We run our own warehouse and fix our own machines, and I want us to build a driverless carrier for heavy goods. It has a flat fixed deck, drives under its own navigation, and has a touch screen on a mast so that a standing picker can read the order. It must carry 1,200 kg in flat-based crates of 800 x 600 mm, with their centre of gravity up to 600 mm above the deck. The aisles allow 800 mm of width and 1,200 mm of length, and it has to turn on the spot inside a 1.3 m circle. Keep the deck under 400 mm high, the whole thing under 1.5 m and the empty mass under 300 kg. People will lean on the screen, so take 300 N there.

The floors are dry indoor concrete, out of flat by up to 3 mm across the machine, with 3% ramps. Fully loaded it should pull away at 0.3 m/s² on a ramp and reach at least 1.2 m/s on the level. It's 48 V and should last 7 hours with half the time spent driving. It docks on our existing chargers: two contacts, one above the other, 31 mm apart, centred 160 mm above the floor, 25 A. People walk in the same aisles, so work to ISO 3691-4.

Our own fitters must be able to change a drive wheel where the machine stands with the load on, lift the battery out from above, and push a dead, loaded machine out of the way on the level. We need about 200 a year, solid middle-price machines. We're a sheet-metal and welding shop with some machining. Welders' time is our bottleneck, and there's no money for large injection moulds.

The designer's answer:

**What the load and the floor ask**

I take 250 kg for the empty machine, so 1,450 kg gross. On a 3% ramp at 0.3 m/s², with 1.5% rolling resistance, it needs 427 + 435 + 213 = 1,075 N. The other hard case is a floor 3 mm out of flat. With everything rigid, a driven wheel can hang over a hollow, and the machine then neither pulls nor steers.

Turning on the spot points to two driven wheels in the middle, steered by their speed difference, and a swivel caster at each corner. A crate's centre can be 960 mm above the floor, so the casters go as far out as the skirt allows: 744 mm apart lengthwise, 440 mm across. With the 35 mm trail turned the wrong way, the support is still 337 mm from the middle, or 246 mm from the centre of a crate pushed right back, and it would take 9.81 x 246 / 960 = 2.5 m/s² to tip. At a grip of 0.5 the driven tyres, with the 2.75 kN each that I work out below, could brake at 1.9 m/s², and at 0.66 they would tip it, so the motor drivers limit braking to 1.5 m/s². Sideways, on the casters alone, 9.81 x (220 − 35 − 31) / 960 = 1.6 m/s² would tip it, so a speed limit for curves has to be set before release.

**Keeping the driven wheels down**

I could put a driven wheel and a caster on one shared rocker, but then its pivot carries payload all day. Instead all four casters bolt to the frame and each driven wheel has its own rocker. A spring at the nose gives 350 N. Its lever is 327 mm against the wheel's 215 mm, so 530 N reaches the wheel, and the rocker's own weight brings that to about 0.7 kN. A 3 mm hollow costs only some 50 N of it.

That is enough empty but thin at full load. So the casters are sprung too (350 N preload, 400 N/mm), and a 450 N/mm polyurethane buffer above each axle touches the top plate. At full load the body sinks s, where 4(350 + 400s) + 2(700 + 450s) = 14,200 N, so s is 4.6 mm. Each caster carries 2.2 kN and each driven wheel 2.75 kN. The ramp start then needs a grip of 1,075 / 5,500 = 0.20, which polyurethane on dry concrete gives.

A gap over the buffers would cost the tyres their grip at a ramp's foot, so a steel shim lies under each one, 2 mm thick as drawn. The fitters swap it in steps of 0.5 mm until the buffer just touches, with the machine empty on a flat floor, and again when wear has opened 0.5 mm. With the wheel off, the rocker hangs low enough to unscrew the buffer.

The pivot is only 75 mm above the floor, so 1 N of pull shifts the wheel load by just 75/215 = 0.35 N. Travel is 3.2 degrees, 12 mm at the wheel, each way. At the top stop the buffer is squeezed 12 mm and the wheel sees about 6.3 kN. I size the wheel, housing and arm for that: the twist on the arm is 6.3 x 82.5 − 5.4 x 12.5 − 0.5 x 24.5 = 440 N m, some 80 MPa in its 84 x 15 mm neck. The iron rim sees about as much where it leaves its web, and the housing's barrel 19 MPa at its circlip groove.

The arm is 15 mm S355 plate, plasma-cut, then bored and faced after its pivot tube is welded in. It turns on a 25 mm hardened pin in two bronze bushes, held between the side wall and a lug.

**A drive in half a narrow body**

From the gearbox's face to the middle of the machine is 197.5 mm. A motor with brake and encoder is already 172 mm long, so an in-line gearbox won't fit as well. A right-angle gearbox lets the motor lie lengthwise.

Each ramp start needs 1,075 x 0.09 / 2 = 48 N m at the wheel. A 3.2 N m motor through 20:1 at 90% gives 57 N m, and 171 N m at peak. The gearbox is rated for 120 and 190 N m. At 3,000 rpm the 180 mm wheel runs at 1.41 m/s. A 5 N m brake on each motor shaft holds 100 N m at the wheel.

The gearbox shouldn't carry the wheel. Its splined shaft floats in a hollow axle on two 6207 bearings, 35 mm between centres. With the wheel 19.5 mm outside the outer one, that bearing sees 2.75 x 54.5 / 35 = 4.3 kN, well below its dynamic rating of 25.5 kN, and 9.8 kN at the top stop, against a static rating of 15.3 kN.

**Frame, waist and deck**

The frame is laser-cut S235, mostly 8 mm, with tabs and slots that place the main walls without measuring. The weakest place is the side wall above the wheel arch, where 36 mm of wall works with a 104 x 6 mm strip of top plate. Under a centred load the moment there is 2.17 kN x 372 − 1.96 kN x 240, about 0.34 kN m, which these alone would bear at some 90 MPa. A hard stop on a twisted floor would take them far past yield, though, so a 30 x 8 mm flange is welded inside each wall along the top of its arch. A cross wall stands at the arch's front edge, so the flange is in two pieces, one each side of it, and its pull runs on into the full wall. A centred load then gives some 40 MPa.

The laser scanners have to see all round. Low in the skirt they would collide with the casters, so they stand on top of it at two opposite corners, in a waist that is set back under the deck. Six tube posts inside that waist carry the deck.

The deck is a 6 mm plate on two 50 mm square tubes with cross ribs and outriggers. Its middle is a 730 x 442 mm hatch above the battery and electrics. The rib under the hatch is 25 mm deep at its arch. If it took its whole 366 mm strip of crate load, the stress would be 121 MPa.

The mast is a 2 mm folded channel, 200 x 60 mm. A push of 300 N on the screen's top edge, 960 mm above the deck plate, gives 70 MPa at its foot.

At 200 a year the rounded end covers and rims are thermoformed PC-ABS. Front and rear share a form and differ only in what the router cuts. The straight side covers are folded aluminium. Only the small screen housing justifies an injection mould.

**Electrics and cables**

The 40 Ah battery sits low ahead of the axle. Fuses, drive contactors, converters, computer and safety controller are on one tray behind it, and the motor drivers lie on a heat spreader in the rear bay. Motor leads have slack at the rockers and pass grommets in the rear cross wall. The deck and mast leads meet at one plug. Cables run beside the battery, so it lifts straight out.

**Putting it together and getting at it**

The frame is welded first. Drivers, rockers, wheels and casters follow, then electrics, bumpers and skirt, then the deck, and the mast last.

The skirt's screws are on its top face, outside the waist, so they can be reached under a loaded deck. With a side cover and side bumper off, a spanner reaches the stop nut under the rocker's nose. Winding it up lifts the wheel off the floor, and six screws free it. With both nuts up, a dead machine rolls on its casters, each at 14.2 / 4 = 3.6 kN, or 4.3 kN at the rear with the crate right back, against a 5.9 kN rating. If the battery still has charge, a release button at the rear frees the brakes instead. The battery comes out through the hatch, with the load off and the mat rolled back.

**Against the brief**

- Payload of 1,200 kg: the stresses above allow it for a centred crate. One pushed right back adds 11.8 x 91 / 744 / 2 = 0.72 kN to each rear caster, but also 11.8 x 91 / 480 / 2 = 1.12 kN to each rear post, so the stress above the arch stays at some 40 MPa. To be tested in a hard stop on a twisted floor, where I estimate 5 kN on one caster. It goes solid at 4.35 kN, and the wall above the arch is the first place to put a strain gauge. With the posts loaded as before, 5 kN x 372 − 1.96 kN x 240 is 1.39 kN m, which would be some 370 MPa there without the flange. With it, and with its one-sided pull counted in, the section's modulus rises from 3.7 to 8.0 cm³ and the stress falls to some 170 MPa, against a yield of 235. That is worth the extra welding.
- Crate: met; behind the mast the mat is 902 x 662 mm, and 800 x 600 mm fits inside its rounded corners.
- Size: met, at 1,040 x 720 mm over the bumper and about 1,312 mm high, with the deck at 360 mm. The turning circle is 1,147 mm.
- Mass: 250 kg is an estimate; to be weighed.
- Speed: met, at 1.41 m/s.
- Ramp start: met on the ramp itself, with 57 N m against 48. At its foot the driven wheels hang 372 x 0.03 / 2 = 5.6 mm low. With a 2 mm gap the buffers would come clear there and only about 1.4 kN would press on the two tyres together: at a grip of 0.5 they would pull 0.7 kN at most, and 0.3 m/s² takes about 0.86 kN. With the buffers touching, 4(350 + 400s) + 2(700 + 450(s − 5.6)) = 14,200 leaves 1.1 kN on each tyre. Pulling forward takes 0.1 kN off each, through the pivot's height, so together they pull 1.0 kN and it is met there too. A gap of 0.5 mm brings that down to 0.9 kN, too close on an assumed grip: the grip has to be measured, and the wear limit set by it, before release. A whole millimetre of tyre wear or welding error would use up the rest, hence the fine steps of the shims. How an empty machine rocks over bumps has to be tested.
- 3 mm floor: met for the driven wheels, which stay pressed down; at full load 7.4 mm of their upward travel is left. A 3 mm hollow under both then takes each from 2.75 to 1.9 kN, so a ramp start there needs a grip of 0.28, which is to be tested. An empty body will rest on three casters, because their preload exceeds the load on them.
- Seven hours: missed with the 40 Ah battery, which lasts 1,536 / 270 = 5.7 h once aged to 80%. New, its 1,920 Wh over 7 h is 274 W. Driving loaded half the time takes about 190 W and the electronics about 80 W, which leaves no reserve. Ramps and ageing will use up more than that, so it needs a 60 Ah battery: aged to 80% it holds 2,304 Wh, and with 8 W more for the two low scanners named below that lasts 2,304 / 278 = 8.3 h. In the same 190 x 300 x 215 mm it would have to hold 2,880 Wh in 12.3 litres, or 235 Wh a litre where the 40 Ah one has 157. Whether a maker can do that, or how the well can grow, has to be worked out.
- Charger: met for height and pitch; two 27 mm high bars at 31 mm pitch stay on their contacts when the body sinks 5 mm. They lie 21 mm behind the bumper's front, so the charger's contacts must reach over it; whether the existing ones do has to be measured before release. The 25 A is met, with 6 mm² leads, a 50 A contactor and a 40 A fuse.
- Leaning on the screen: met for the mast, at 70 MPa against a yield of 235; the display's own fixings are to be tested.
- Wheel change, battery and dead machine: met in layout; a full machine takes some 213 N to keep rolling. To be tested: the push that starts it with its casters crosswise, the effort of winding the nuts under load, and the clearance under the tyres, since the casters then sink 8 of the 12 mm.
- ISO 3691-4: missed as it stands. The scanners look out above 200 mm, over the standard's lying test piece. Only the depth camera and the bumper find that, and from full speed a stop takes about 0.66 m at 1.5 m/s². This is the price of scanners above the casters. It needs a safety scanner low in the middle of each end, between the casters, since a lower speed would give up the 1.2 m/s. Room for them around the charging bars and the motor drivers has to be worked out.
- Cost: not costed, nor is the welders' time for its 97 welded pieces; both have to be worked out before release.

**Blind near the floor, short of hours**

The model that follows has neither the low scanners nor the larger battery yet. The low scanners hold up its release. At a ramp's foot the tyres' 1.1 kN brakes a full machine at only 0.8 m/s², and at 0.7 m/s² when wear has opened 0.5 mm over the buffers, so the scanners' fields allow for 1.5 m of braking from full speed. In reverse, braking unloads the tyres, which leaves 0.6 m/s² and needs 1.7 m. The seven hours stay missed until a larger battery fits, so that has to be settled before release too.

design.py (build123d, millimetres) builds the pieces and their assembly, and ends with product, the parts list, where each made piece names the folder of its shop programs. Its other words: bodies: what moves as one, the first standing still; joins: how the copies of a body hold; joints: a tree, each at 0 in the pose drawn; stops: copies that meet at the end of a range; couples: gears, screws, belts and cables; rolls: how it runs on the floor; springs: their two ends; cables: drawn only; order: each copy with the way it comes from, and how far; show: about six seconds of the product at work; along: threaded on before the wire is fixed; carries: the load of its use; yearly: how many are made in a year; spec: the ratings, loads, sizes and flows of such a product; drives: what moves each axis; tools: tool points with their payload. Part 1 of 4:

FILE: design.py
"""Warehouse mobile robot for 1.2 t, with a fixed deck and a screen mast. The front is at -x, the left side at -y."""

import math

from build123d import *


SIDES = (-1, 1)  # left, right; of two copies the first is the left one
ON_FLOOR = (Align.CENTER, Align.CENTER, Align.MIN)
HANGING = (Align.CENTER, Align.CENTER, Align.MAX)
PITCH = {3: 0.5, 4: 0.7, 5: 0.8, 6: 1, 8: 1.25, 10: 1.5, 12: 1.75}
CLEAR = {3: 3.4, 4: 4.5, 5: 5.5, 6: 6.6, 8: 9, 10: 11, 12: 13.5}
SINK = 2.24  # ISO 10642 head, in diameters
THREAD_RUN_OUT = 3  # pitches of tap hole beyond a blind thread
LEAD_IN = 0.5


def corners(x, y, cx=0, cy=0):
    """Four points, mirrored about a centre."""
    return [(cx + i * x, cy + j * y) for i in SIDES for j in SIDES]


def circle(diameter, count, start=0):
    """Points evenly spaced on a pitch circle."""
    turns = [math.radians(start + 360 * k / count) for k in range(count)]
    return [(diameter / 2 * math.cos(a), diameter / 2 * math.sin(a)) for a in turns]


def both_ends(points):
    """Points at the front, and the same points turned half round to the rear."""
    return [*points, *[(-x, -y) for x, y in points]]


# Skin
LENGTH, WIDTH, CORNER = 1000, 680, 135
CORNER_X, CORNER_Y = LENGTH / 2 - CORNER, WIDTH / 2 - CORNER
SEAM_X, SEAM_GAP = 350, 1
SKIRT_BOTTOM, SKIRT_TOP = 57, 207  # the covers slide off over the bumper, under the waist wall
RIM_BOTTOM, RIM_TOP = 296, 357
COVER_T, EDGE_R = 3, 8
DRAFT = 1.2  # the upright covers lean in to leave the forming tool
RIM_FLANGE = 27  # under the mat
MAT_T, MAT_INSET = 3, 9
DECK_TOP, DECK_INSET = RIM_TOP - COVER_T, 9.5  # the steel deck reaches under the rims and carries them
WAIST_X, WAIST_Y, WAIST_T = 405, 240, 1.5
WAIST_BOTTOM = SKIRT_TOP + SEAM_GAP
WAIST_SWEEP, WAIST_BEND = 150, 3  # outside radii: behind a scanner, and at the other two corners
BUMPER_BOTTOM, BUMPER_TOP, BUMPER_OUT, BUMPER_R = 30, 56, 20, 9
CARRIER_IN, CARRIER_T, CARRIER_Z, CARRIER_H = 8, 4, 32, 42  # the bumper's steel back lies inside the skin, and unscrews for a wheel change
CARRIER_SCREW_Z, CARRIER_SCREW_X = 65, 8
STRIP_T, STRIP_H, STRIP_SHORT, STRIP_PLAY = 4, 7, 4, 0.5  # switch strip on the carrier, behind 23 of foam
STRIP_Z = (BUMPER_BOTTOM + BUMPER_TOP) / 2
BUTTON_Y, BUTTON_Z = 122, 322
BUTTON_HOLE = 22.5  # IEC 60947-5-1 panel hole for 22 mm buttons
STOP_HEAD, STOP_COLLAR, STOP_STROKE = (40, 10), 3, 4  # a flat mushroom, which stays behind the bumper
NOTCH_W, NOTCH_TOP, NOTCH_R = 124, 322, 10
EYE_D, EYE_Z, EYE_SCREW_X = 12, 323, 29  # a distance sensor looks through the middle of each side rim
EYE_SCREWS = [(s * EYE_SCREW_X, 0) for s in SIDES]
SERVICE_WINDOW, SERVICE_Y = (136, 44, 6), {"inlet": -46, "release": 0, "main": 46}  # charging inlet, brake release and main switch at the rear
CHARGE_W, CHARGE_H, CHARGE_Z, CHARGE_T, CHARGE_R = 176, 64, 160, 14, 3
CHARGE_FACE = -498
BAR_W, BAR_H, BAR_T, BAR_R, BAR_PITCH = 138, 27, 6, 3, 31
BAR_SCREW_Y, BAR_SCREW_Z, BLOCK_SCREW_Y = 57, 19, 78
BAR_PROUD = 1
POCKET_FLOOR = CHARGE_T + BAR_PROUD - BAR_T
SLEEVE_PROUD = 0.4  # behind the block, so that the screw clamps bar, sleeve and lug with no laminate between
SLEEVE_D, SLEEVE_HOLE, SLEEVE_L = 10, 10.2, POCKET_FLOOR + SLEEVE_PROUD  # carries the current from bar to lug
SCANNER_AT, SCANNER_BASE, SCANNER_HEAD = (-414, -254), 60, 50
SCANNER_BASE_H, SCANNER_H = 19, 82
OPENING_R = 116
OPENING = [(-439, -222), (-360, -222), (-360, -330), (-480, -330), (-480, -263)]
END_COVER_SCREWS = [(-430, y) for y in (-170, -20, 20, 170)]  # all cover screws lie outside the waist
SIDE_COVER_IN = 196  # the flange reaches inside the waist
SIDE_COVER_SCREWS = [(x, -255) for x in (-295, -100, 100, 295)]
END_RIM_SCREWS = [(-363, -322), (-482, -180), (-482, 180), (-363, 322)]
SIDE_RIM_SCREWS = [(x, -322) for x in (-325, -110, 110, 325)]
RIM_SCREWS = both_ends(END_RIM_SCREWS) + both_ends(SIDE_RIM_SCREWS)

# Mast and screen
MAST_X, MAST_W, MAST_D, MAST_TOP, MAST_T = -472, 200, 60, 1082, 2
MAST_H = MAST_TOP - DECK_TOP
BRACKET_FIRST, BRACKET_PITCH, BRACKET_COUNT = 86, 200, 4
BRACKET_LEVELS = [BRACKET_FIRST + k * BRACKET_PITCH for k in range(BRACKET_COUNT)]
BRACKET_SCREWS = corners(10, 26, 30)  # from the mast's front, and from the bracket's middle
BRACKET_H, BRACKET_T, BRACKET_FRONT, BACK_SCREW_Y = 68, 5, 10, 60
BRACKET_PLAY, BACK_PLAY = 0.3, 0.4  # each side, for the coat and the bends; the screws draw the column's thin flanges onto the brackets
FOOT_SCREWS = corners(14, 76)
MAST_PLATE = (54, MAST_W - 2 * MAST_T - 0.4)  # foot plate
MAST_PLATE_X = MAST_T + 0.2 + MAST_PLATE[0] / 2
MAST_BORE = 32  # cable way
PANEL_TOP_W, PANEL_FOOT_W, PANEL_H, PANEL_T, PANEL_R = 186, 146, 89, 3, 12
LENS_Z, LENS_HOLE = 1013, 18
CAMERA_SCREWS = corners(14, 14)
SCREEN_AT, SCREEN_TILT = (-481, 0, 1221), 20
HEAD_W, HEAD_H, HEAD_D, HEAD_R, HEAD_BACK_R, HEAD_EDGE_R = 272, 195, 45, 14, 11, 2
HEAD_WALL, HEAD_FLOOR = 3.5, 3
HEAD_DRAFT = 1.5  # to leave the mould
HEAD_SCREW_Y, HEAD_SCREW_DEEP = 66, 20
VESA_Y = -30
VESA_SCREWS = corners(37.5, 37.5, 0, VESA_Y)  # VESA 75
GATE_RELIEF = 12  # a hole in the neck's seat clears the stub of the housing's sprue
NECK_H = 148
CHIN, CHIN_R, CHIN_SET_BACK = (-26, 7), 6, 10
TIE_H, TIE_T, TIE_SCREW_Y = 16, 4, 80  # takes the mast back's top screws
TIE_Z = NECK_H - MAST_T - TIE_H / 2
ANTENNA_AT, CABLE_BAY = (-116, 10), (36, 14)  # behind the display
SCREEN_PLANE = Plane(SCREEN_AT, x_dir=(0, -1, 0), z_dir=(-math.cos(math.radians(SCREEN_TILT)), 0, math.sin(math.radians(SCREEN_TILT))))
MAST_TOP_AT = Vector(MAST_X, 0, MAST_TOP)

# Wheels and casters
WHEEL_D, WHEEL_W, WHEEL_OUT = 180, 50, 312
AXLE_Z = WHEEL_D / 2
TREAD, TREAD_R = 8, 4
TREAD_KEY, TREAD_KEYS = (5, 2), (10, 35)  # grooves in the iron rim that the tread keys into
CASTER_X, CASTER_Y, CASTER_H, TRAIL = 372, 220, 140, 35
CASTER_D, CASTER_W, CASTER_TWIN = 100, 28, 23
CASTER_PLATE = (110, 135, 8)
CASTER_SCREWS = corners(40, 52.5)  # caster plate with holes 105 x 80
CASTER_HINGE, CASTER_SWING = (30, 0, -78), 8.7  # a sprung arm gives each caster 10 of travel
CASTERS = corners(CASTER_X, CASTER_Y)

# Welded frame
PLATE, THICK, TOP_T = 8, 12, 6
BASE_Z, BASE_INSET, BASE_CORNER = 39, CARRIER_IN + CARRIER_T, 125
FLOOR_Z = BASE_Z + PLATE
TOP_Z = SKIRT_TOP - COVER_T
WALL_TOP = TOP_Z - TOP_T
WALL_IN = 184
WALL_OUT = WALL_IN + PLATE
WALL_Y = WALL_IN + PLATE / 2
CROSS_WALLS = (-266, -60, 266)
WALL_END = CROSS_WALLS[-1] + PLATE / 2
END_WALL_X, END_WALL_W, END_NOTCH_W = -CHARGE_FACE - CHARGE_T - PLATE / 2, 232, 138
TAB, TAB_PLAY = 30, 0.2
LOW_TABS, HIGH_TABS = (-230, -180), (-180, -110, 70, 185)
ARCH_W, ARCH_TOP = 112, 162
ARCH_FLANGE = (160, 30)  # stiffens the wall over its arch, on both sides of the middle cross wall, and stays clear of the battery
ARCH_FLANGES = corners((PLATE + ARCH_FLANGE[0]) / 2, WALL_IN - ARCH_FLANGE[1] / 2, CROSS_WALLS[1])
CASTER_WELL = 192
PAD = (116, 140)
PAD_TOP, PAD_IN = CASTER_H + THICK, CASTER_X - PAD[0] / 2
GUSSET_Z = 96
CASTER_BEAM_W = 570
PIVOT_X, PIVOT_Z, PIVOT_BEAM_Z = 215, 75, 125
LUG_IN, LUG_W = 297, 56
LUG_OUT = LUG_IN + THICK
MOTOR_Y = 88
DRIVE_WELL = [(-56, 38), (258, 38), (258, 138), (56, 138), (56, WALL_OUT), (255, WALL_OUT), (255, LUG_IN), (183, LUG_IN), (183, 222), (98, 222),
              (98, WIDTH / 2), (-98, WIDTH / 2), (-98, 265), (-148, 265), (-148, WALL_OUT), (-56, WALL_OUT)]  # open to the side, for the wheel to come off
BATTERY, BATTERY_X, BATTERY_PLAY = (190, 300, 215), -163, 3
WELL_X, WELL_Y = (size / 2 + BATTERY_PLAY for size in BATTERY[:2])
GUIDE, GUIDE_FLARE, GUIDE_AT = (16, 24), 12, 60  # wedges that lead the battery into its well
TOP_INSET = 13
TOP_WINDOWS = [(-364, -276, -118, -26), (-364, -276, 26, 118), (BATTERY_X - WELL_X, BATTERY_X + WELL_X, -WELL_Y, WELL_Y), (-30, 254, -150, 150), (276, 362, -118, 118)]
WHEEL_NOTCH = (120, 254)
SCANNER_WAY, SCANNER_WAY_W = [(-394, -234), (-333, -173)], 14
WALL_WINDOW, WALL_WINDOW_Z = (100, 100), 122
GROMMET_Z, GROMMET_HOLE = 166, 40
POST_X, POST, POST_WALL, TUBE_R = (-240, 0, 240), (40, 60), 4, 6
POST_Y = WAIST_Y - WAIST_T - POST[1] / 2
POSTS = [(x, s * POST_Y) for x in POST_X for s in SIDES]
WAIST_SCREW_X, WAIST_SCREW_Z = 9, 266
WAIST_SCREWS = [POST_X[0] - WAIST_SCREW_X, POST_X[0] + WAIST_SCREW_X, -WAIST_SCREW_X]
LEAD_Y, LEAD_NOTCH_X, LEAD_HOLE = 140, 464, 8  # the way of the bumper's lead
COVER_STOP = (32, CARRIER_Z + CARRIER_H - FLOOR_Z)  # holds the bumper's carrier, whose screw heads back the cover's lower edge
STOP_SCREWS = [(s * CARRIER_SCREW_X, CARRIER_SCREW_Z - FLOOR_Z) for s in SIDES]
SIDE_STOPS, END_STOPS = (-SEAM_X, -SEAM_X / 2, SEAM_X / 2, SEAM_X), (-170, 170)

# Welded deck
DECK_T, BEAM, BEAM_WALL, BEAM_LENGTH, SOFFIT_T = 6, 50, 3, 920, 2
DECK_Z = DECK_TOP - DECK_T
BEAM_Z = DECK_Z - BEAM
SOFFIT_Z = BEAM_Z - SOFFIT_T
POST_H = SOFFIT_Z - THICK - TOP_Z
SOFFIT_WINDOW = (760, 360, 60)
RIBS, RIB_ARCH, RIB_END = (-400, 332, 444), (320, 25), POST_Y - BEAM / 2
BEAM_OUT = POST_Y + BEAM / 2
OUTRIGGER_X, OUTRIGGER, OUTRIGGER_TIP = range(-350, 351, 140), 93, 12  # carry the deck's edge
LIFTING_PAD, LIFTING_THREAD = 40, 12  # for eye bolts, when the mat is off
LIFTING_POINTS = corners(280, BEAM_OUT + LIFTING_PAD / 2)
BEAM_WAY_X, BEAM_WAY = -52, 16  # cables cross each beam here
HATCH_X, HATCH_Y, HATCH_GAP = (RIBS[0] + RIBS[1]) / 2, 222, 1  # the hatch over battery and electrics lies on both beams and three ribs
HATCH_SCREW_Y, HATCH_THREAD, HAND_SLOT, HAND_X = 171, 12, (110, 35), 300
KEY_HOLE = 20  # lets a deck screw and its key through
MAST_PAD_FRONT = 25
BEZEL_BACK, BEZEL_EAR_T = -455, 4
BEZEL_SCREWS = [(-478, -72), (-478, 72)]
CLINCH_HOLE = 5.4  # M4 self-clinching nut
DEPTH_CAMERA, DEPTH_CAMERA_AT = (25, 90, 20), (-471.5, 0, 298)
DEPTH_SCREW_Y, DEPTH_PLUG_Y = 22.5, 36

# Rocker
# The body stands on its four casters. Each drive wheel hangs on a rocker, whose spring presses it down with 0.7 kN.
ROCK = 3.2  # 12 each way at the wheel
ARM_IN, ARM_T = 197, 15
ARM_EDGE = 1  # chamfer round the plasma-cut outline, on both faces
ARM_OUT, ARM_Y = ARM_IN + ARM_T, ARM_IN + ARM_T / 2
SPOT_D, SPOT = 126, 0.5  # faced on both sides of the arm after welding
GEAR_FACE, HOUSING_FACE = ARM_IN + SPOT, ARM_OUT - SPOT
ARM_FIXINGS = [(-50, 162), (100, 85), (165, 78)]  # hold the arm on the mill
BUFFER_D, BUFFER_H, BUFFER_STUD, BUFFER_Y = 40, 30, 10, ARM_IN + 20
SHIM_T = 2  # swapped in steps of 0.5, so that the buffer just touches the top plate
BUFFER_Z = WALL_TOP - BUFFER_H
ARM_TOP, NOSE_Z = BUFFER_Z - SHIM_T - PLATE, 80
SPRING_X, SPRING_Y = -112, 229
SPRINGS = [(SPRING_X, s * SPRING_Y) for s in SIDES]
SPRING_D, SPRING_WIRE, SPRING_COILS, SPRING_FREE = 44, 4.5, 10, 158  # 6.8 N/mm, 350 N as fitted
SEAT_D, SEAT_T, SEAT_BORE, SEAT_GUIDE, GUIDE_D = 64, 12, 18, 10, 33
SPRING_Z = NOSE_Z + SEAT_T
SPRING_L = WALL_TOP - SPRING_Z
SPRING_POST_H, SPRING_POST_PILOT = 25, 20
ROD, ROD_L, ROD_IN, ROD_THREAD, STOP_NUT_D = 12, 150, 17, 20, 26


def swung(x, z, angle, hinge=(PIVOT_X, 0, PIVOT_Z)):
    """Where a point of an arm comes to when the arm swings; a positive angle lifts its wheel."""
    point = (Vector(x, 0, z) - Vector(hinge)).rotate(Axis.Y, angle) + Vector(hinge)
    return point.X, point.Z


HORN = [swung(x, WALL_TOP, -ROCK) for x in (-32, -58)]  # meets the top plate at the end of the travel
STOP_NUT_Z = swung(SPRING_X - STOP_NUT_D / 2, NOSE_Z, -ROCK)[1]  # wound right up, the nut lifts its wheel off the floor
NOSE = [(-72, NOSE_Z), (-142, NOSE_Z)]
ARM = [(-142, 58), (-62, 50), (-25, 30), (40, 30), (228, 39), (250, 58), (250, 92), (228, 112), (40, ARM_TOP), (-34, ARM_TOP), *HORN, *NOSE]
PIN_HOLE, PIN_PLAY, PIN_IN, PIN_OUT = 25, 0.05, WALL_IN - 2, LUG_OUT + 10
PIN_D = PIN_HOLE - PIN_PLAY
BUSH_SEAT, BUSH_GRIP, BUSH_L, BUSH_FLANGE, BUSH_FLANGE_T, END_PLAY = 32, 0.07, 28, 42, 3, 0.5
BOSS_D, BOSS_SPIGOT, BOSS_HOLE = 50, 45, 45.3
BOSS_IN, BOSS_OUT = WALL_OUT + END_PLAY + BUSH_FLANGE_T, LUG_IN - END_PLAY - BUSH_FLANGE_T
KEEPER, KEEPER_T, KEEPER_Z, KEEPER_SLOT = (52, 28), 4, 8, 4.5  # DIN 15058 axle holder
KEEPER_SCREWS = [(-16, 24), (16, 24)]

# Drive: sizes along the axle are measured from the robot's middle
RATIO, MOTOR_TORQUE, MOTOR_PEAK, MOTOR_RPM, EFFICIENCY = 20, 3.2, 9.5, 3000, 0.9
GEARBOX, GEARBOX_PILOT, GEARBOX_PCD, GEARBOX_FLANGE_T = 90, 80, 100, 12
GEARBOX_SCREWS, HOUSING_SCREWS = circle(GEARBOX_PCD, 4, 45), circle(GEARBOX_PCD, 4)
SPLINES, SPLINE_ROOT, SPLINE_D, SPLINE_W, OUTPUT_END = 6, 21, 25, 5, 242  # ISO 14 splines 6 x 21 x 25: 50 MPa on the flanks at peak torque
SPLINE_PLAY = 0.2  # on the diameters, and half of it on the flanks, so that gearbox and axle each run in their own bearings
KEY_W = 6  # DIN 6885 key 6 x 6 on the motor's shaft
MOTOR_X, MOTOR, MOTOR_L, MOTOR_PILOT, MOTOR_SHAFT = 80, 80, 120, 70, 19
MOTOR_FLANGE_T, MOTOR_SCREWS = 10, circle(90, 4, 45)  # 80 mm servo flange
BRAKE_L, ENCODER_L = 32, 20
LEAD_BOX, LEAD_BOX_END, GLAND_Z, GLAND_L = (50, 26, 40), 165, 53, 12  # the motor's leads are fixed in glands, and plug in at their far ends
MOTOR_GLANDS = {"power": (-10, 20), "brake": (14, 12)}  # place across the motor, diameter
ENCODER_GLAND_Y, ENCODER_GLAND_Z = 7, 36
BEARING_BORE, BEARING_D, BEARING_W = 35, 72, 17  # 6207
BEARING_SEAT = BEARING_BORE + 0.01  # k6
BEARINGS = (224, 259)
SPACER_L = BEARINGS[1] - BEARINGS[0] - BEARING_W
SHOULDER = BEARINGS[1] + BEARING_W
INNER_SPACER_D, OUTER_SPACER_BORE, SPACER_PLAY = 43, 64, 0.2
SEAL_SHAFT, SEAL_D, SEAL_W = 45, 62, 8  # DIN 3760 lip seal
CLIP_GROOVE, CLIP_GROOVE_W, CLIP_T = 75, 2.65, 2.5  # DIN 472 for a 72 bore
HOUSING_IN, HOUSING_OUT, HOUSING_D, HOUSING_FLANGE, HOUSING_FLANGE_T = 207, 286, 84, 120, 10
SPIGOT_PLAY = 0.04
NUT_D, NUT_W, NUT_PITCH = 52, 8, 1.5  # KM7, M35 x 1.5
RELIEF_D, RELIEF_W = 32.7, 3
AXLE_IN, AXLE_FLANGE_IN, HUB_FACE, AXLE_OUT = 207, 288, 300, 308
AXLE_FLANGE, HUB_PILOT, AXLE_BORE, SPLINE_END = 84, 40, 26, 245
WHEEL_SCREWS = circle(64, 6)
RIM_D = WHEEL_D - 2 * TREAD
RIM_BORE = 146

# Electrics
SHEET = 3
TRAY_X, TRAY_W, TRAY_T = (-30, 304), 352, 4
TRAY_Z = TOP_Z + TRAY_T
TRAY_SCREWS = [(x, s * 166) for x in (-21, 295) for s in SIDES]
TRAY_HOLE = (12, 0)
RAIL_Y, RAIL_W, RAIL_H, RAIL_BARB = 125, 35, 7.5, 0.5  # EN 60715 top-hat rail
POWER_RAIL, SIGNAL_RAIL = (-18, 290), (174, 288)
RAIL_SCREWS = [(10, -RAIL_Y), (100, -RAIL_Y), (240, -RAIL_Y), (190, RAIL_Y), (245, RAIL_Y)]
BOARD, BOARD_CORNER, BOARD_AT, STANDOFF_H, STANDOFF_D = (120, 80, 1.6), 3, (230, -8), 8, 4.2
BOARD_SCREWS = [(x, s * 35) for x in (-55, 0, 55) for s in SIDES]
BOARD_TOP = TOP_Z + STANDOFF_H + BOARD[2]
BOARD_PLUGS = {"supply": (-38, -33), "brake supply": (-18, -33), "charge": (14, -33), "right brake": (28, -33), "left brake": (42, -33), "release": (50, -2),
               "computer": (-43, 33), "battery": (-29, 33), "inertial": (-13, 33), "button": (20, 33), "drivers": (40, 33)}
STRAP_W, STRAP_FOOT, STRAP_SCREW = 40, 30, 119
BATTERY_PAD, PAD_SQUEEZED = (170, 36, 6), 4
CLIP, CLIP_Z = (56, 20, 9), 238  # room inside a cable clip, and its height on the front posts
LANE_Y = POST_Y - POST[1] / 2 - 5  # cables pass beside the battery, so that it lifts out
SENSOR_W, SENSOR_SPAN, SENSOR_H, SENSOR_FOOT = 56, 60, 60, 22
SENSOR_FOOT_SCREWS, SENSOR_SCREWS, SENSOR_PLUG = [(-44, 0), (44, 0)], [(-10, -17), (-10, 17)], (14, 0)
FLOOR_WINDOW = 36
SCANNER_PLATE_SCREWS = [(-452, -264), (-372, -306), (-370, -244)]
SCANNER_SCREW_X = 22
SPREADER = (138, 228)
EARTH_AT = (-160, 0)
SOUND_HOLES = [(0, 0), *circle(36, 6)]
EAR, EAR_T, PLUG_D, PLUG_H = 10, 3, 8, 6

# Bought electrical units: where each stands, its size, and its terminals and sockets
UNITS = {
    "battery": ((BATTERY_X, 0, FLOOR_Z), BATTERY, {"plus": (68, -135, 215), "minus": (68, -99, 215), "bus": (68, 36, 215), "main": (68, 56, 215)}),
    "fuses": ((15, -RAIL_Y, TRAY_Z), (60, 90, 56), {"charge": (-20, -36, 56), "battery": (-20, -10, 56), "12": (20, -39, 56), "24": (20, -27, 56), "drives": (20, -10, 56),
                                                    "inlet": (20, 39, 56)}),
    "minus": ((66, -RAIL_Y, TRAY_Z), (36, 90, 56), {"charge": (-10, 7, 56), "battery": (-10, 24, 56), "inlet": (-10, 39, 56), "12": (10, -39, 56), "24": (10, -27, 56),
                                                    "left": (10, 10, 56), "right": (10, 28, 56)}),
    "contactor": ((112, -RAIL_Y, TRAY_Z), (52, 90, 56), {"in": (0, -10, 56), "left": (0, 20, 56), "right": (0, 37, 56), "tap": (-17, 37, 56), "coil": (0, 45, 44)}),
    "precharge": ((120, -50, TRAY_Z), (60, 36, 30), {"in": (-20, -10, 30), "out": (22, -10, 30), "coil": (10, 18, 16)}),
    "24 V": ((222, -RAIL_Y, TRAY_Z), (42, 90, 56), {"plus": (10, -27, 56), "minus": (-10, -27, 56), "board": (-14, 45, 32), "safety": (0, 45, 44)}),
    "12 V": ((266, -RAIL_Y, TRAY_Z), (40, 90, 56), {"plus": (10, -39, 56), "minus": (-10, -39, 56), "out": (-10, 45, 50)}),
    "computer": ((75, 105, TRAY_Z), (150, 110, 50), {"camera": (-61, -55, 30), "bus": (-20, -55, 24), "safety": (10, -55, 36), "radio": (25, -55, 36), "supply": (45, -55, 36),
                                                     "deck": (-75, -10, 30), "speaker": (-75, -40, 30)}),
    "safety": ((205, RAIL_Y, TRAY_Z), (56, 90, 56), {"first": (-22, -45, 44), "second": (-12, -45, 44), "precharge": (-17, -45, 32), "brakes": (4, -45, 32), "supply": (17, -45, 44),
                                                     "computer": (-20, -34, 56), "stop": (-20, -14, 56), "front": (-20, 4, 56), "left": (20, -38, 56), "right": (20, -26, 56),
                                                     "left speed": (20, -13, 56), "right speed": (20, 0, 56), "bumper": (20, 13, 56), "rear": (20, 38, 56)}),
    "radio": ((262, RAIL_Y, TRAY_Z), (44, 90, 56), {"computer": (0, -45, 48), "antenna": (0, 25, 56)}),
    "driver": ((371, 58, FLOOR_Z + SHEET), (114, 100, 38), {"motor": (-52, 0, 38), "encoder": (-38, 0, 38), "chopper": (-52, -35, 38), "plus": (-30, -38, 38), "minus": (-30, -20, 38),
                                                            "bus": (-30, 24, 38), "link": (20, 24, 38), "enable": (-30, 37, 38)}),
    "resistor": ((160, 0, FLOOR_Z), (140, 50, 30), {"in": (55, 0, 30)}),
    "charger": ((-320, -72, FLOOR_Z), (56, 44, 56), {"in": (-14, -10, 56), "out": (14, -10, 56), "coil": (14, 12, 56)}),
    "speaker": ((-320, 72, FLOOR_Z), (60, 60, 24), {"in": (0, -7, 24)}),
    "socket": ((-312, LANE_Y - 10, TOP_Z), (48, 40, 48), {"computer": (24, 10, 11), "stop": (24, 10, 21), "antenna": (24, 10, 31), "button": (24, 10, 41)}),
    "plug": ((-312, LANE_Y - 10, TOP_Z + 48), (48, 40, 24), {"button": (-15, 13, 24), "antenna": (-15, 0, 24), "depth": (-15, -13, 24), "right eye": (0, 13, 24), "camera": (0, 0, 24),
                                                             "screen": (0, -13, 24), "rear stop": (15, 13, 24), "left eye": (15, 0, 24), "stop": (15, -13, 24)}),
}
BARRIER, BARRIER_Y = (3, 16), 5  # between a contactor's line and load terminals
SECOND_CONTACTOR = (56, 0, 0)
LEFT_DRIVER = (0, -2 * UNITS["driver"][0][1], 0)
EAR_ROWS = {"computer": (-25, 25), "driver": (-25, 25), "charger": (0,), "speaker": (0,), "resistor": (0,), "precharge": (0,), "socket": (0,)}


def ear_holes(unit):
    """The fixing holes of a unit, about its own middle."""
    return [(s * (UNITS[unit][1][0] + EAR) / 2, y) for s in SIDES for y in EAR_ROWS[unit]]


def fixings(unit, shift=(0, 0, 0)):
    """The same holes in the robot."""
    x, y, _ = Vector(UNITS[unit][0]) + Vector(shift)
    return [(x + u, y + v) for u, v in ear_holes(unit)]


DRIVER_SCREWS = fixings("driver", LEFT_DRIVER) + fixings("driver")
FLOOR_SCREWS = fixings("charger") + fixings("speaker") + fixings("resistor")
BASE_THREADS = DRIVER_SCREWS + FLOOR_SCREWS + [EARTH_AT]
COVER_SCREWS = both_ends(END_COVER_SCREWS) + both_ends(SIDE_COVER_SCREWS)
TOP_THREADS = COVER_SCREWS + both_ends(SCANNER_PLATE_SCREWS) + TRAY_SCREWS + fixings("socket")
STRAP_SCREWS = [(BATTERY_X + s * STRAP_SCREW, 0) for s in SIDES]
TRAY_THREADS = RAIL_SCREWS + fixings("computer") + fixings("precharge")
BOARD_POSTS = [(BOARD_AT[0] + x, BOARD_AT[1] + y) for x, y in BOARD_SCREWS]
MAST_MIDDLE = (MAST_X + MAST_PLATE_X, 0)
MAST_BOLTS = [(MAST_MIDDLE[0] + x, y) for x, y in FOOT_SCREWS]


# Sketches and features that several pieces share


def body_outline(out=0):
    """The body's plan, grown by out."""
    with BuildSketch() as plan:
        RectangleRounded(LENGTH + 2 * out, WIDTH + 2 * out, CORNER + out)
    return plan.sketch


def body_block(height, inset=0):
    """The skirt's or the rim's outer form, or with an inset the room inside it."""
    with BuildPart() as block:
        extrude(body_outline(-inset), amount=height - inset, taper=DRAFT)
        fillet(block.edges().group_by(Axis.Z)[-1], EDGE_R - inset)
    return block.part


def cut_skin(part, height):
    """Makes the "end" or a "side" of a band of covers in the piece being built."""
    add(body_block(height))
    add(body_block(height, COVER_T), mode=Mode.SUBTRACT)
    keep_between_seams(part)


def keep_between_seams(part, short=SEAM_GAP / 2):
    """Keeps what lies ahead of the front seams ("end"), or between the seams on the left ("side")."""
    if part == "end":
        split(bisect_by=Plane.YZ.offset(-SEAM_X - short), keep=Keep.BOTTOM)
    else:
        with Locations((0, -WIDTH / 2)):
            Box(2 * (SEAM_X - short), WIDTH - 2 * SIDE_COVER_IN, LENGTH, mode=Mode.INTERSECT)


def scanner_opening(inset=0):
    with BuildSketch() as opening:
        Polygon(*OPENING[::-1], align=None)
        with Locations((-CORNER_X, -CORNER_Y)):
            Circle(OPENING_R, mode=Mode.INTERSECT)
        fillet(opening.vertices(), 6)
        if inset:
            offset(amount=-inset)
    return opening.sketch


def sheet_section(points, thickness, radius):
    """The section of a bent sheet: its left face runs through the points, and each bend has that inside radius."""
    with BuildSketch() as section:
        with BuildLine():
            ways = [(Vector(b) - Vector(a)).normalized() for a, b in zip(points, points[1:])]
            FilletPolyline(*points, radius=[radius + thickness * (u.cross(v).Z < 0) for u, v in zip(ways, ways[1:])])
            offset(amount=thickness, side=Side.RIGHT)
        make_face()
    return section.sketch


def holes(points, diameter):
    """Through holes along z in the piece being built."""
    with Locations(*points):
        Hole(diameter / 2)


def fitted_bore(point, diameter, thickness):
    """A fitted bore through the plate being built, with a lead-in on both faces."""
    with Locations(aim((*point, 0), (0, 0, -1)), aim((*point, thickness), (0, 0, 1))):
        CounterSinkHole(diameter / 2, diameter / 2 + LEAD_IN, thickness, counter_sink_angle=90)


def countersinks(points, size, z):
    """Holes for ISO 10642 screws in the face at z."""
    with Locations(*[(x, y, z) for x, y in points]):
        CounterSinkHole(CLEAR[size] / 2, SINK * size / 2, counter_sink_angle=90)


def blind_threads(places, size, depth):
    """Tapped holes that go down from the places."""
    with Locations(*places):
        Cylinder(size / 2, depth, align=HANGING, mode=Mode.SUBTRACT)
        Cylinder((size - PITCH[size]) / 2, depth + THREAD_RUN_OUT * PITCH[size], align=HANGING, mode=Mode.SUBTRACT)


def turned(profile):
    """Revolves (diameter, z) points about z in the piece being built."""
    with BuildSketch(Plane.XZ) as section:
        Polygon(*[(d / 2, z) for d, z in profile], align=None)
    revolve(section.sketch, Axis.Z)


def ring_profile(bore, outside, length, edge=LEAD_IN):
    return [(bore + 2 * edge, 0), (outside - 2 * edge, 0), (outside, edge), (outside, length - edge),
            (outside - 2 * edge, length), (bore + 2 * edge, length), (bore, length - edge), (bore, edge)]


def rectangle(x0, x1, y0, y1, radius=0, mode=Mode.ADD):
    """A rectangle by its edges in the sketch being drawn."""
    with Locations(((x0 + x1) / 2, (y0 + y1) / 2)):
        if radius:
            RectangleRounded(x1 - x0, y1 - y0, radius, mode=mode)
        else:
            Rectangle(x1 - x0, y1 - y0, mode=mode)


def aim(point, way):
    """A place whose z points that way: out of the hole, for a screw."""
    return Plane(point, z_dir=way).location


# Frame


def make_base_plate():
    with BuildPart() as plate:
        with BuildSketch() as plan:
            RectangleRounded(LENGTH - 2 * BASE_INSET, WIDTH - 2 * BASE_INSET, BASE_CORNER)
            with Locations(*CASTERS):
                Circle(CASTER_WELL / 2, mode=Mode.SUBTRACT)
            Polygon(*DRIVE_WELL, align=None, mode=Mode.SUBTRACT)
            Polygon(*[(x, -y) for x, y in DRIVE_WELL[::-1]], align=None, mode=Mode.SUBTRACT)
            fillet([v for v in plan.vertices() if (round(v.X), abs(round(v.Y))) in DRIVE_WELL], 4)
            with Locations(*[(x, s * WALL_Y) for x in LOW_TABS for s in SIDES]):
                Rectangle(TAB + TAB_PLAY, PLATE + TAB_PLAY, mode=Mode.SUBTRACT)
            with Locations(*[(x, 0) for x in CROSS_WALLS]):
                Rectangle(PLATE + TAB_PLAY, TAB + TAB_PLAY, mode=Mode.SUBTRACT)
            with Locations(*[(s * (END_WALL_X + PLATE / 2), 0) for s in SIDES]):
                Rectangle(2 * PLATE + TAB_PLAY, TAB + TAB_PLAY, mode=Mode.SUBTRACT)
            rectangle(LEAD_NOTCH_X, LENGTH, LEAD_Y - 5, LEAD_Y + 5, 4, Mode.SUBTRACT)
        extrude(amount=PLATE)
        x, y, _ = UNITS["speaker"][0]
        holes([(x + u, y + v) for u, v in SOUND_HOLES], 10)
        holes([(0, 0)], FLOOR_WINDOW)
        holes(BASE_THREADS, 4)
        holes(SENSOR_FOOT_SCREWS, CLEAR[4])
    return plate.part


def make_side_wall():
    end = [(WALL_END, FLOOR_Z), (WALL_END, GUSSET_Z), (PAD_IN - 0.5, CASTER_H), (PAD_IN - 0.5, PAD_TOP), (CASTER_X - PLATE / 2, PAD_TOP), (CASTER_X - PLATE / 2, WALL_TOP)]
    with BuildPart() as wall:
        with BuildSketch():
            Polygon(*end, *[(-x, z) for x, z in end[::-1]], align=None)
            rectangle(-ARCH_W / 2, ARCH_W / 2, 0, ARCH_TOP, 10, Mode.SUBTRACT)
            for x in LOW_TABS:
                rectangle(x - TAB / 2, x + TAB / 2, BASE_Z + 1, FLOOR_Z)
            for x in HIGH_TABS:
                rectangle(x - TAB / 2, x + TAB / 2, WALL_TOP, TOP_Z - 1)
        extrude(amount=PLATE)
        fitted_bore((PIVOT_X, PIVOT_Z), PIN_HOLE, PLATE)
    return wall.part


def make_arch_flange():
    with BuildPart() as flange:
        with BuildSketch():
            Rectangle(*ARCH_FLANGE)
        extrude(amount=PLATE)
    return flange.part


def make_cross_wall():
    with BuildPart() as wall:
        with BuildSketch():
            rectangle(-WALL_IN, WALL_IN, FLOOR_Z, WALL_TOP)
            rectangle(-TAB / 2, TAB / 2, BASE_Z + 1, FLOOR_Z)
            with Locations((0, WALL_WINDOW_Z)):
                RectangleRounded(*WALL_WINDOW, 15, mode=Mode.SUBTRACT)
        extrude(amount=PLATE)
        holes([(s * MOTOR_Y, GROMMET_Z) for s in SIDES], GROMMET_HOLE)
    return wall.part


def make_end_wall():
    with BuildPart() as wall:
        with BuildSketch():
            rectangle(-END_WALL_W / 2, END_WALL_W / 2, FLOOR_Z, WALL_TOP)
            rectangle(-TAB / 2, TAB / 2, BASE_Z + 1, FLOOR_Z)
            rectangle(-END_NOTCH_W / 2, END_NOTCH_W / 2, CHARGE_Z - CHARGE_H / 2, SKIRT_TOP, 5, Mode.SUBTRACT)
        extrude(amount=PLATE)
        holes([(s * BLOCK_SCREW_Y, CHARGE_Z) for s in SIDES], 5)
    return wall.part


def make_pivot_beam():
    with BuildPart() as beam:
        with BuildSketch():
            rectangle(WALL_OUT, LUG_IN, PIVOT_BEAM_Z, WALL_TOP)
        extrude(amount=PLATE)
    return beam.part


def make_caster_beam():
    with BuildPart() as beam:
        with BuildSketch():
            rectangle(-CASTER_BEAM_W / 2, CASTER_BEAM_W / 2, PAD_TOP, WALL_TOP)
        extrude(amount=PLATE)
    return beam.part


def make_caster_pad():
    with BuildPart() as pad:
        with BuildSketch():
            RectangleRounded(*PAD, 8)
        extrude(amount=THICK)
        holes(CASTER_SCREWS, 10)
    return pad.part


def make_pivot_lug():
    with BuildPart() as lug:
        with BuildSketch():
            rectangle(-LUG_W / 2, LUG_W / 2, FLOOR_Z - PIVOT_Z, WALL_TOP - PIVOT_Z)
        extrude(amount=THICK)
        fitted_bore((0, 0), PIN_HOLE, THICK)
        holes(KEEPER_SCREWS, 6)
    return lug.part


def make_top_plate():
    with BuildPart() as plate:
        with BuildSketch():
            add(body_outline(-TOP_INSET))
            for window in TOP_WINDOWS:
                rectangle(*window, 3, Mode.SUBTRACT)
            with Locations(*[(0, s * WIDTH / 2) for s in SIDES]):
                RectangleRounded(WHEEL_NOTCH[0], WIDTH - 2 * WHEEL_NOTCH[1], 10, mode=Mode.SUBTRACT)
            with Locations(*[(x, s * WALL_Y) for x in HIGH_TABS for s in SIDES]):
                Rectangle(TAB + TAB_PLAY, PLATE + TAB_PLAY, mode=Mode.SUBTRACT)
            for s in SIDES:
                a, b = (Vector(p) * s for p in SCANNER_WAY)
                SlotCenterPoint((a + b) / 2, b, SCANNER_WAY_W, mode=Mode.SUBTRACT)
        extrude(amount=TOP_T)
        holes(POSTS, 8)  # vents
        holes(SPRINGS, SPRING_POST_PILOT + TAB_PLAY)
        holes([(x, y) for x, y in DRIVER_SCREWS if x > UNITS["driver"][0][0]], 12)  # let the drivers' rear screws and a key through
        holes(TOP_THREADS, 4)
        holes(STRAP_SCREWS, 6)
    return plate.part


def make_cover_stop():
    with BuildPart() as stop:
        with BuildSketch():
            rectangle(-COVER_STOP[0] / 2, COVER_STOP[0] / 2, 0, COVER_STOP[1])
        extrude(amount=PLATE)
        holes(STOP_SCREWS, 6)
    return stop.part


def make_battery_guide():
    width, height = GUIDE
    with BuildPart() as guide:
        with BuildSketch():
            Polygon((0, 0), (width, 0), (width, height), (GUIDE_FLARE, height), align=None)
        extrude(amount=TOP_T)
    return guide.part


SPRING_POST_OUTSIDE = [(GUIDE_D - 4, 0), (GUIDE_D, 2), (GUIDE_D, SPRING_POST_H), (SPRING_POST_PILOT, SPRING_POST_H), (SPRING_POST_PILOT, SPRING_POST_H + TOP_T - 2),
                       (SPRING_POST_PILOT - 4, SPRING_POST_H + TOP_T)]


def make_spring_post():
    with BuildPart() as post:
        turned([(0, 0), *SPRING_POST_OUTSIDE, (0, SPRING_POST_H + TOP_T)])
        blind_threads([aim((0, 0, 0), (0, 0, -1))], ROD, ROD_THREAD)
    return post.part


def make_post():
    with BuildPart() as post:
        with BuildSketch():
            RectangleRounded(*POST, TUBE_R)
            offset(amount=-POST_WALL, mode=Mode.SUBTRACT)
        extrude(amount=POST_H)
        with Locations(*[aim((s * WAIST_SCREW_X, POST[1] / 2, WAIST_SCREW_Z - TOP_Z), (0, 1, 0)) for s in SIDES]):
            Hole(2, 2 * POST_WALL)
    return post.part


def make_post_cap():
    with BuildPart() as cap:
        with BuildSketch():
            RectangleRounded(POST[0] - 2, POST[1] - 2, TUBE_R - 1)
        extrude(amount=THICK)
        holes([(0, 0)], 10)
    return cap.part


# Rocker and wheel


def arm_outline():
    with BuildSketch() as outline:
        Polygon(*ARM, align=None)
        fillet([v for v in outline.vertices() if v.Y < ARM_TOP + 1 and v.X > NOSE[-1][0] + 1], 8)
    return outline.sketch


def make_rocker_arm():
    with BuildPart() as arm:
        extrude(arm_outline(), amount=ARM_T)
        chamfer(arm.edges().filter_by(Plane.XY), ARM_EDGE)
        with Locations(aim((0, AXLE_Z, 0), (0, 0, -1)), aim((0, AXLE_Z, ARM_T), (0, 0, 1))):
            Cylinder(SPOT_D / 2, SPOT, align=HANGING, mode=Mode.SUBTRACT)
        with Locations((0, 0, SPOT)):
            fitted_bore((0, AXLE_Z), GEARBOX_PILOT, ARM_T - 2 * SPOT)
        holes([(PIVOT_X, PIVOT_Z)], BOSS_HOLE)
        holes([(x, AXLE_Z + y) for x, y in GEARBOX_SCREWS] + ARM_FIXINGS, CLEAR[8])
        holes([(x, AXLE_Z + y) for x, y in HOUSING_SCREWS], 8)
    return arm.part


def make_buffer_seat():
    with BuildPart() as seat:
        with BuildSketch():
            RectangleRounded(BUFFER_D + 4, BUFFER_D, 4)
        extrude(amount=PLATE)
        holes([(0, 0)], 8)
    return seat.part


def make_buffer_shim():
    with BuildPart() as shim:
        Cylinder(BUFFER_D / 2, SHIM_T, align=ON_FLOOR)
        holes([(0, 0)], CLEAR[8])
    return shim.part


SEAT_OUTSIDE = [(SEAT_D, 0), (SEAT_D, SEAT_T), (GUIDE_D, SEAT_T), (GUIDE_D, SEAT_T + SEAT_GUIDE - 2), (GUIDE_D - 4, SEAT_T + SEAT_GUIDE)]


def make_spring_seat():
    with BuildPart() as seat:
        turned([(SEAT_BORE, 0), *SEAT_OUTSIDE, (SEAT_BORE, SEAT_T + SEAT_GUIDE)])
    return seat.part


def make_drive_spring():
    with BuildPart() as spring:
        Cylinder(SPRING_D / 2, SPRING_L, align=ON_FLOOR)
        holes([(0, 0)], SPRING_D - 2 * SPRING_WIRE)
    return spring.part


BOSS_L, BOSS_STEP = BOSS_OUT - BOSS_IN, ARM_OUT - BOSS_IN
BOSS_OUTSIDE = [(BOSS_SPIGOT - 2, 0), (BOSS_SPIGOT, 1), (BOSS_SPIGOT, BOSS_STEP), (BOSS_D, BOSS_STEP), (BOSS_D, BOSS_L - 1), (BOSS_D - 2, BOSS_L)]


def make_pivot_boss():
    with BuildPart() as boss:
        turned(BOSS_OUTSIDE + [(BUSH_SEAT + 2 * LEAD_IN, BOSS_L), (BUSH_SEAT, BOSS_L - LEAD_IN), (BUSH_SEAT, LEAD_IN), (BUSH_SEAT + 2 * LEAD_IN, 0)])
    return boss.part


BUSH_D = BUSH_SEAT + BUSH_GRIP
BUSH_OUTSIDE = [(BUSH_FLANGE, 0), (BUSH_FLANGE, BUSH_FLANGE_T), (BUSH_D, BUSH_FLANGE_T), (BUSH_D, BUSH_L - 1), (BUSH_D - 1, BUSH_L)]
BUSH_BORE = PIN_HOLE + BUSH_GRIP + 0.03  # closes by the grip as it is pressed in, and then runs with 0.08 on the pin


def make_pivot_bush():
    with BuildPart() as bush:
        turned(BUSH_OUTSIDE + [(BUSH_BORE + 2 * LEAD_IN, BUSH_L), (BUSH_BORE, BUSH_L - LEAD_IN), (BUSH_BORE, LEAD_IN), (BUSH_BORE + 2 * LEAD_IN, 0)])
    return bush.part


PIN_L, PIN_SLOT_AT, PIN_CHAMFER = PIN_OUT - PIN_IN, LUG_OUT - PIN_IN, 1


def make_pivot_pin():
    with BuildPart() as pin:
        Cylinder(PIN_D / 2, PIN_L, align=ON_FLOOR)
        chamfer(pin.edges().filter_by(GeomType.CIRCLE), PIN_CHAMFER)
        with Locations((0, KEEPER_Z, PIN_SLOT_AT)):
            Box(PIN_HOLE, PIN_HOLE, KEEPER_SLOT, align=(Align.CENTER, Align.MIN, Align.MIN), mode=Mode.SUBTRACT)
    return pin.part


def make_keeper_plate():
    with BuildPart() as keeper:
        with BuildSketch():
            rectangle(-KEEPER[0] / 2, KEEPER[0] / 2, KEEPER_Z + 0.2, KEEPER_Z + KEEPER[1], 3)
        extrude(amount=KEEPER_T)
        holes(KEEPER_SCREWS, CLEAR[6])
    return keeper.part


def from_face(profile, face):
    return [(d, z - face) for d, z in profile]


SPIGOT_D, FLANGE_OUT = GEARBOX_PILOT - SPIGOT_PLAY, HOUSING_FACE + HOUSING_FLANGE_T
HOUSING_SPIGOT = from_face([(SPIGOT_D - 1, HOUSING_IN), (SPIGOT_D, HOUSING_IN + 0.5), (SPIGOT_D, HOUSING_FACE), (HOUSING_FLANGE - 1, HOUSING_FACE), (HOUSING_FLANGE, HOUSING_FACE + 0.5)], HOUSING_IN)
HOUSING_BARREL = from_face([(HOUSING_FLANGE, FLANGE_OUT - 0.5), (HOUSING_FLANGE - 1, FLANGE_OUT), (HOUSING_D, FLANGE_OUT), (HOUSING_D, HOUSING_OUT - 1), (HOUSING_D - 2, HOUSING_OUT)], HOUSING_IN)
HOUSING_BORE = from_face([(BEARING_D + 2, HOUSING_IN), (BEARING_D, HOUSING_IN + 1), (BEARING_D, SHOULDER), (SEAL_D, SHOULDER), (SEAL_D, HOUSING_OUT - 1), (SEAL_D + 1, HOUSING_OUT)], HOUSING_IN)


def make_axle_housing():
    with BuildPart() as housing:
        turned(HOUSING_SPIGOT + HOUSING_BARREL + HOUSING_BORE[::-1])
        with Locations((0, 0, BEARINGS[0] - HOUSING_IN)):
            Cylinder(CLIP_GROOVE / 2, CLIP_GROOVE_W, align=HANGING, mode=Mode.SUBTRACT)
        holes(GEARBOX_SCREWS + HOUSING_SCREWS, CLEAR[8])
    return housing.part


PILOT_D, RELIEF_AT = HUB_PILOT - SPIGOT_PLAY, BEARINGS[0] - 1.5
AXLE_STEM = from_face([(BEARING_BORE - 2, AXLE_IN), (BEARING_BORE, AXLE_IN + 1), (BEARING_BORE, RELIEF_AT), (BEARING_SEAT, RELIEF_AT + RELIEF_W),
                       (BEARING_SEAT, SHOULDER), (SEAL_SHAFT - 1, SHOULDER), (SEAL_SHAFT, SHOULDER + 1.5),
                       (SEAL_SHAFT, AXLE_FLANGE_IN), (AXLE_FLANGE - 1, AXLE_FLANGE_IN), (AXLE_FLANGE, AXLE_FLANGE_IN + 0.5)], AXLE_IN)
AXLE_HUB = from_face([(AXLE_FLANGE, HUB_FACE - 0.5), (AXLE_FLANGE - 1, HUB_FACE), (PILOT_D, HUB_FACE), (PILOT_D, AXLE_OUT - 1), (PILOT_D - 2, AXLE_OUT)], AXLE_IN)
OUTPUT_BORE = SPLINE_ROOT + SPLINE_PLAY
AXLE_INSIDE = from_face([(OUTPUT_BORE + 2 * LEAD_IN, AXLE_IN), (OUTPUT_BORE, AXLE_IN + LEAD_IN), (OUTPUT_BORE, SPLINE_END), (AXLE_BORE, SPLINE_END), (AXLE_BORE, AXLE_OUT)], AXLE_IN)


def spline_section(play=0):
    with BuildSketch() as section:
        Circle((SPLINE_ROOT + play) / 2)
        with PolarLocations(SPLINE_D / 2, SPLINES):
            Rectangle(SPLINE_D / 2, SPLINE_W + play / 2)
        Circle((SPLINE_D + play) / 2, mode=Mode.INTERSECT)
    return section.sketch


def make_axle():
    with BuildPart() as axle:
        turned(AXLE_STEM + AXLE_HUB + AXLE_INSIDE[::-1])
        with BuildSketch(Plane.XY.offset(RELIEF_AT - AXLE_IN)):
            Circle(SEAL_SHAFT / 2)
            Circle(RELIEF_D / 2, mode=Mode.SUBTRACT)
        extrude(amount=RELIEF_W, mode=Mode.SUBTRACT)
        extrude(spline_section(SPLINE_PLAY), amount=SPLINE_END - AXLE_IN, mode=Mode.SUBTRACT)
        holes(WHEEL_SCREWS, 8)
    return axle.part


INNER_SPACER = (BEARING_BORE + SPACER_PLAY, INNER_SPACER_D, SPACER_L)
OUTER_SPACER = (OUTER_SPACER_BORE, BEARING_D - SPACER_PLAY, SPACER_L)


def make_inner_spacer():
    with BuildPart() as spacer:
        turned(ring_profile(*INNER_SPACER, 0.3))
    return spacer.part


def make_outer_spacer():
    with BuildPart() as spacer:
        turned(ring_profile(*OUTER_SPACER, 0.3))
    return spacer.part


WHEEL_IN = WHEEL_OUT - WHEEL_W
WEB_AT = HUB_FACE - WHEEL_IN
WHEEL_INSIDE = [(RIM_BORE + 2, 0), (RIM_BORE, 1), (RIM_BORE, WEB_AT - 4), (RIM_BORE - 8, WEB_AT), (HUB_PILOT + 2, WEB_AT), (HUB_PILOT, WEB_AT + 1), (HUB_PILOT, WHEEL_W)]
KEY_ROOT = RIM_D - 2 * TREAD_KEY[1]
WHEEL_RIM = [(RIM_D, 0), *[point for z in TREAD_KEYS for point in ((RIM_D, z), (KEY_ROOT, z), (KEY_ROOT, z + TREAD_KEY[0]), (RIM_D, z + TREAD_KEY[0]))], (RIM_D, WHEEL_W)]


def make_wheel():
    with BuildPart() as wheel:
        turned(WHEEL_RIM + WHEEL_INSIDE[::-1])
        countersinks(WHEEL_SCREWS, 8, WHEEL_W)
    return wheel.part

def make_tyre():
    with BuildPart() as tyre:
        turned([(WHEEL_D, 0), (WHEEL_D, WHEEL_W), *WHEEL_RIM[::-1]])
        fillet(tyre.edges().filter_by(GeomType.CIRCLE).group_by(SortBy.RADIUS)[-1], TREAD_R)
    return tyre.part


# Deck


def make_deck_plate():
    with BuildPart() as plate:
        with BuildSketch():
            add(body_outline(-DECK_INSET))
            rectangle(*RIBS[:2], -HATCH_Y, HATCH_Y, 10, Mode.SUBTRACT)
        extrude(amount=DECK_T)
        holes(MAST_BOLTS, CLEAR[8])
        holes([MAST_MIDDLE], MAST_BORE)
        holes(LIFTING_POINTS, CLEAR[LIFTING_THREAD])
        holes(RIM_SCREWS, 3)
        holes(BEZEL_SCREWS, 10)  # let the bezel's screws and a key through
    return plate.part


HATCH_SCREWS = [(0, s * HATCH_SCREW_Y) for s in SIDES]


def make_deck_hatch():
    with BuildPart() as hatch:
        with BuildSketch():
            RectangleRounded(RIBS[1] - RIBS[0] - 2 * HATCH_GAP, 2 * (HATCH_Y - HATCH_GAP), 10 - HATCH_GAP)
            with Locations(*[(s * HAND_X, 0) for s in SIDES]):
                SlotOverall(*HAND_SLOT, rotation=90, mode=Mode.SUBTRACT)
        extrude(amount=DECK_T)
        countersinks(HATCH_SCREWS, 6, DECK_T)
    return hatch.part


def make_deck_beam():
    with BuildPart() as beam:
        with BuildSketch(Plane.YZ):
            RectangleRounded(BEAM, BEAM, TUBE_R)
            offset(amount=-BEAM_WALL, mode=Mode.SUBTRACT)
        extrude(amount=BEAM_LENGTH / 2, both=True)
        with Locations(*[(x, 0, BEAM / 2) for x in POST_X]):
            CounterBoreHole(CLEAR[10] / 2, KEY_HOLE / 2, 2 * BEAM_WALL)
        with Locations(aim((BEAM_WAY_X, 0, 0), (0, 1, 0))):
            Hole(BEAM_WAY / 2)
    return beam.part


def make_outrigger():
    with BuildPart() as outrigger:
        with BuildSketch():
            Polygon((0, TUBE_R), (OUTRIGGER_TIP, TUBE_R), (OUTRIGGER, BEAM - OUTRIGGER_TIP), (OUTRIGGER, BEAM), (0, BEAM), align=None)
        extrude(amount=DECK_T)
    return outrigger.part


def make_lifting_pad():
    with BuildPart() as pad:
        with BuildSketch():
            RectangleRounded(LIFTING_PAD, LIFTING_PAD, 3)
        extrude(amount=THICK)
        holes([(0, 0)], LIFTING_THREAD)
    return pad.part


def make_deck_rib():
    with BuildPart() as rib:
        with BuildSketch():
            rectangle(-RIB_END, RIB_END, 0, BEAM)
            RectangleRounded(RIB_ARCH[0], 2 * RIB_ARCH[1], 12, mode=Mode.SUBTRACT)
        extrude(amount=THICK)
    return rib.part


def make_hatch_rib():
    with BuildPart() as rib:
        add(make_deck_rib())
        blind_threads([aim((y, BEAM, THICK / 2), (0, 1, 0)) for _, y in HATCH_SCREWS], 6, HATCH_THREAD)
    return rib.part


def make_soffit():
    with BuildPart() as soffit:
        with BuildSketch():
            add(body_outline(-COVER_T - 0.6))
            RectangleRounded(*SOFFIT_WINDOW, mode=Mode.SUBTRACT)
            rectangle(-LENGTH, BEZEL_BACK + 4, -NOTCH_W / 2, NOTCH_W / 2, 2, Mode.SUBTRACT)
        extrude(amount=SOFFIT_T)
        holes(POSTS, CLEAR[10])
        holes(BEZEL_SCREWS, CLINCH_HOLE)
    return soffit.part


def make_mast_pad():
    with BuildPart() as pad:
        with BuildSketch():
            rectangle(-MAST_PAD_FRONT, RIBS[0] - THICK / 2 - MAST_MIDDLE[0], -RIB_END, RIB_END)
        extrude(amount=THICK)
        holes(FOOT_SCREWS, 8)
        holes([(0, 0)], MAST_BORE)
    return pad.part


MAT_PLAY = 0.5
MAST_NOTCH = (MAST_X + MAST_D + MAT_PLAY, -MAST_W / 2 - MAT_PLAY, MAST_W / 2 + MAT_PLAY)


def make_mat():
    with BuildPart() as mat:
        with BuildSketch():
            add(body_outline(-MAT_INSET))
            rectangle(MAST_X - MAT_PLAY, *MAST_NOTCH, 1, Mode.SUBTRACT)
        extrude(amount=MAT_T)
    return mat.part


def make_mat_underlay():
    """Fills the deck up to the rims' flanges."""
    with BuildPart() as underlay:
        with BuildSketch():
            add(body_outline(-RIM_FLANGE - MAT_PLAY))
            rectangle(-LENGTH, *MAST_NOTCH, 1, Mode.SUBTRACT)
        extrude(amount=COVER_T)
    return underlay.part


# Covers

SKIRT_H, RIM_H = SKIRT_TOP - SKIRT_BOTTOM, RIM_TOP - RIM_BOTTOM
FRONT = Plane((-LENGTH / 2, 0, 0), x_dir=(0, -1, 0), z_dir=(-1, 0, 0))
CHARGE_WINDOW = (CHARGE_W + 1, CHARGE_H + 1, CHARGE_R + 0.5)


def cut_end_cover(window):
    """Makes an end cover with that window in the piece being built."""
    cut_skin("end", SKIRT_H)
    extrude(scanner_opening(), amount=SKIRT_H, mode=Mode.SUBTRACT)
    holes(END_COVER_SCREWS, CLEAR[4] + 0.5)
    with BuildSketch(FRONT) as opening, Locations((0, CHARGE_Z - SKIRT_BOTTOM)):
        RectangleRounded(*window)
    extrude(opening.sketch, amount=-3 * COVER_T, mode=Mode.SUBTRACT)


def make_front_cover():
    with BuildPart() as cover:
        cut_end_cover(CHARGE_WINDOW)
    return cover.part


def make_rear_cover():
    with BuildPart() as cover:
        cut_end_cover(SERVICE_WINDOW)
    return cover.part


POST_NOTCH = (POST[0] + 12, WAIST_Y - WAIST_T + 0.3)


def make_side_cover():
    with BuildPart() as cover:
        cut_skin("side", SKIRT_H)
        with BuildSketch():
            for x in POST_X:
                rectangle(x - POST_NOTCH[0] / 2, x + POST_NOTCH[0] / 2, -POST_NOTCH[1], 0, 2)
        extrude(amount=SKIRT_H, mode=Mode.SUBTRACT)
        holes(SIDE_COVER_SCREWS, CLEAR[4] + 0.5)
    return cover.part


def make_rear_rim():
    with BuildPart() as rim:
        cut_skin("end", RIM_H)
        extrude(body_outline(-RIM_FLANGE), amount=RIM_H, mode=Mode.SUBTRACT)
        countersinks(END_RIM_SCREWS, 3, RIM_H)
        with BuildSketch(FRONT), Locations((BUTTON_Y, BUTTON_Z - RIM_BOTTOM)):  # a stop button at each end
            Circle(BUTTON_HOLE / 2)
        extrude(amount=-3 * COVER_T, mode=Mode.SUBTRACT)
    return rim.part


def make_front_rim():
    with BuildPart() as rim:
        add(make_rear_rim())
        with BuildSketch(FRONT):
            RectangleRounded(NOTCH_W, 2 * (NOTCH_TOP - RIM_BOTTOM), NOTCH_R)
            with Locations((-BUTTON_Y, BUTTON_Z - RIM_BOTTOM)):
                Circle(BUTTON_HOLE / 2)
        extrude(amount=-3 * COVER_T, mode=Mode.SUBTRACT)
    return rim.part


LEAN = math.radians(DRAFT)
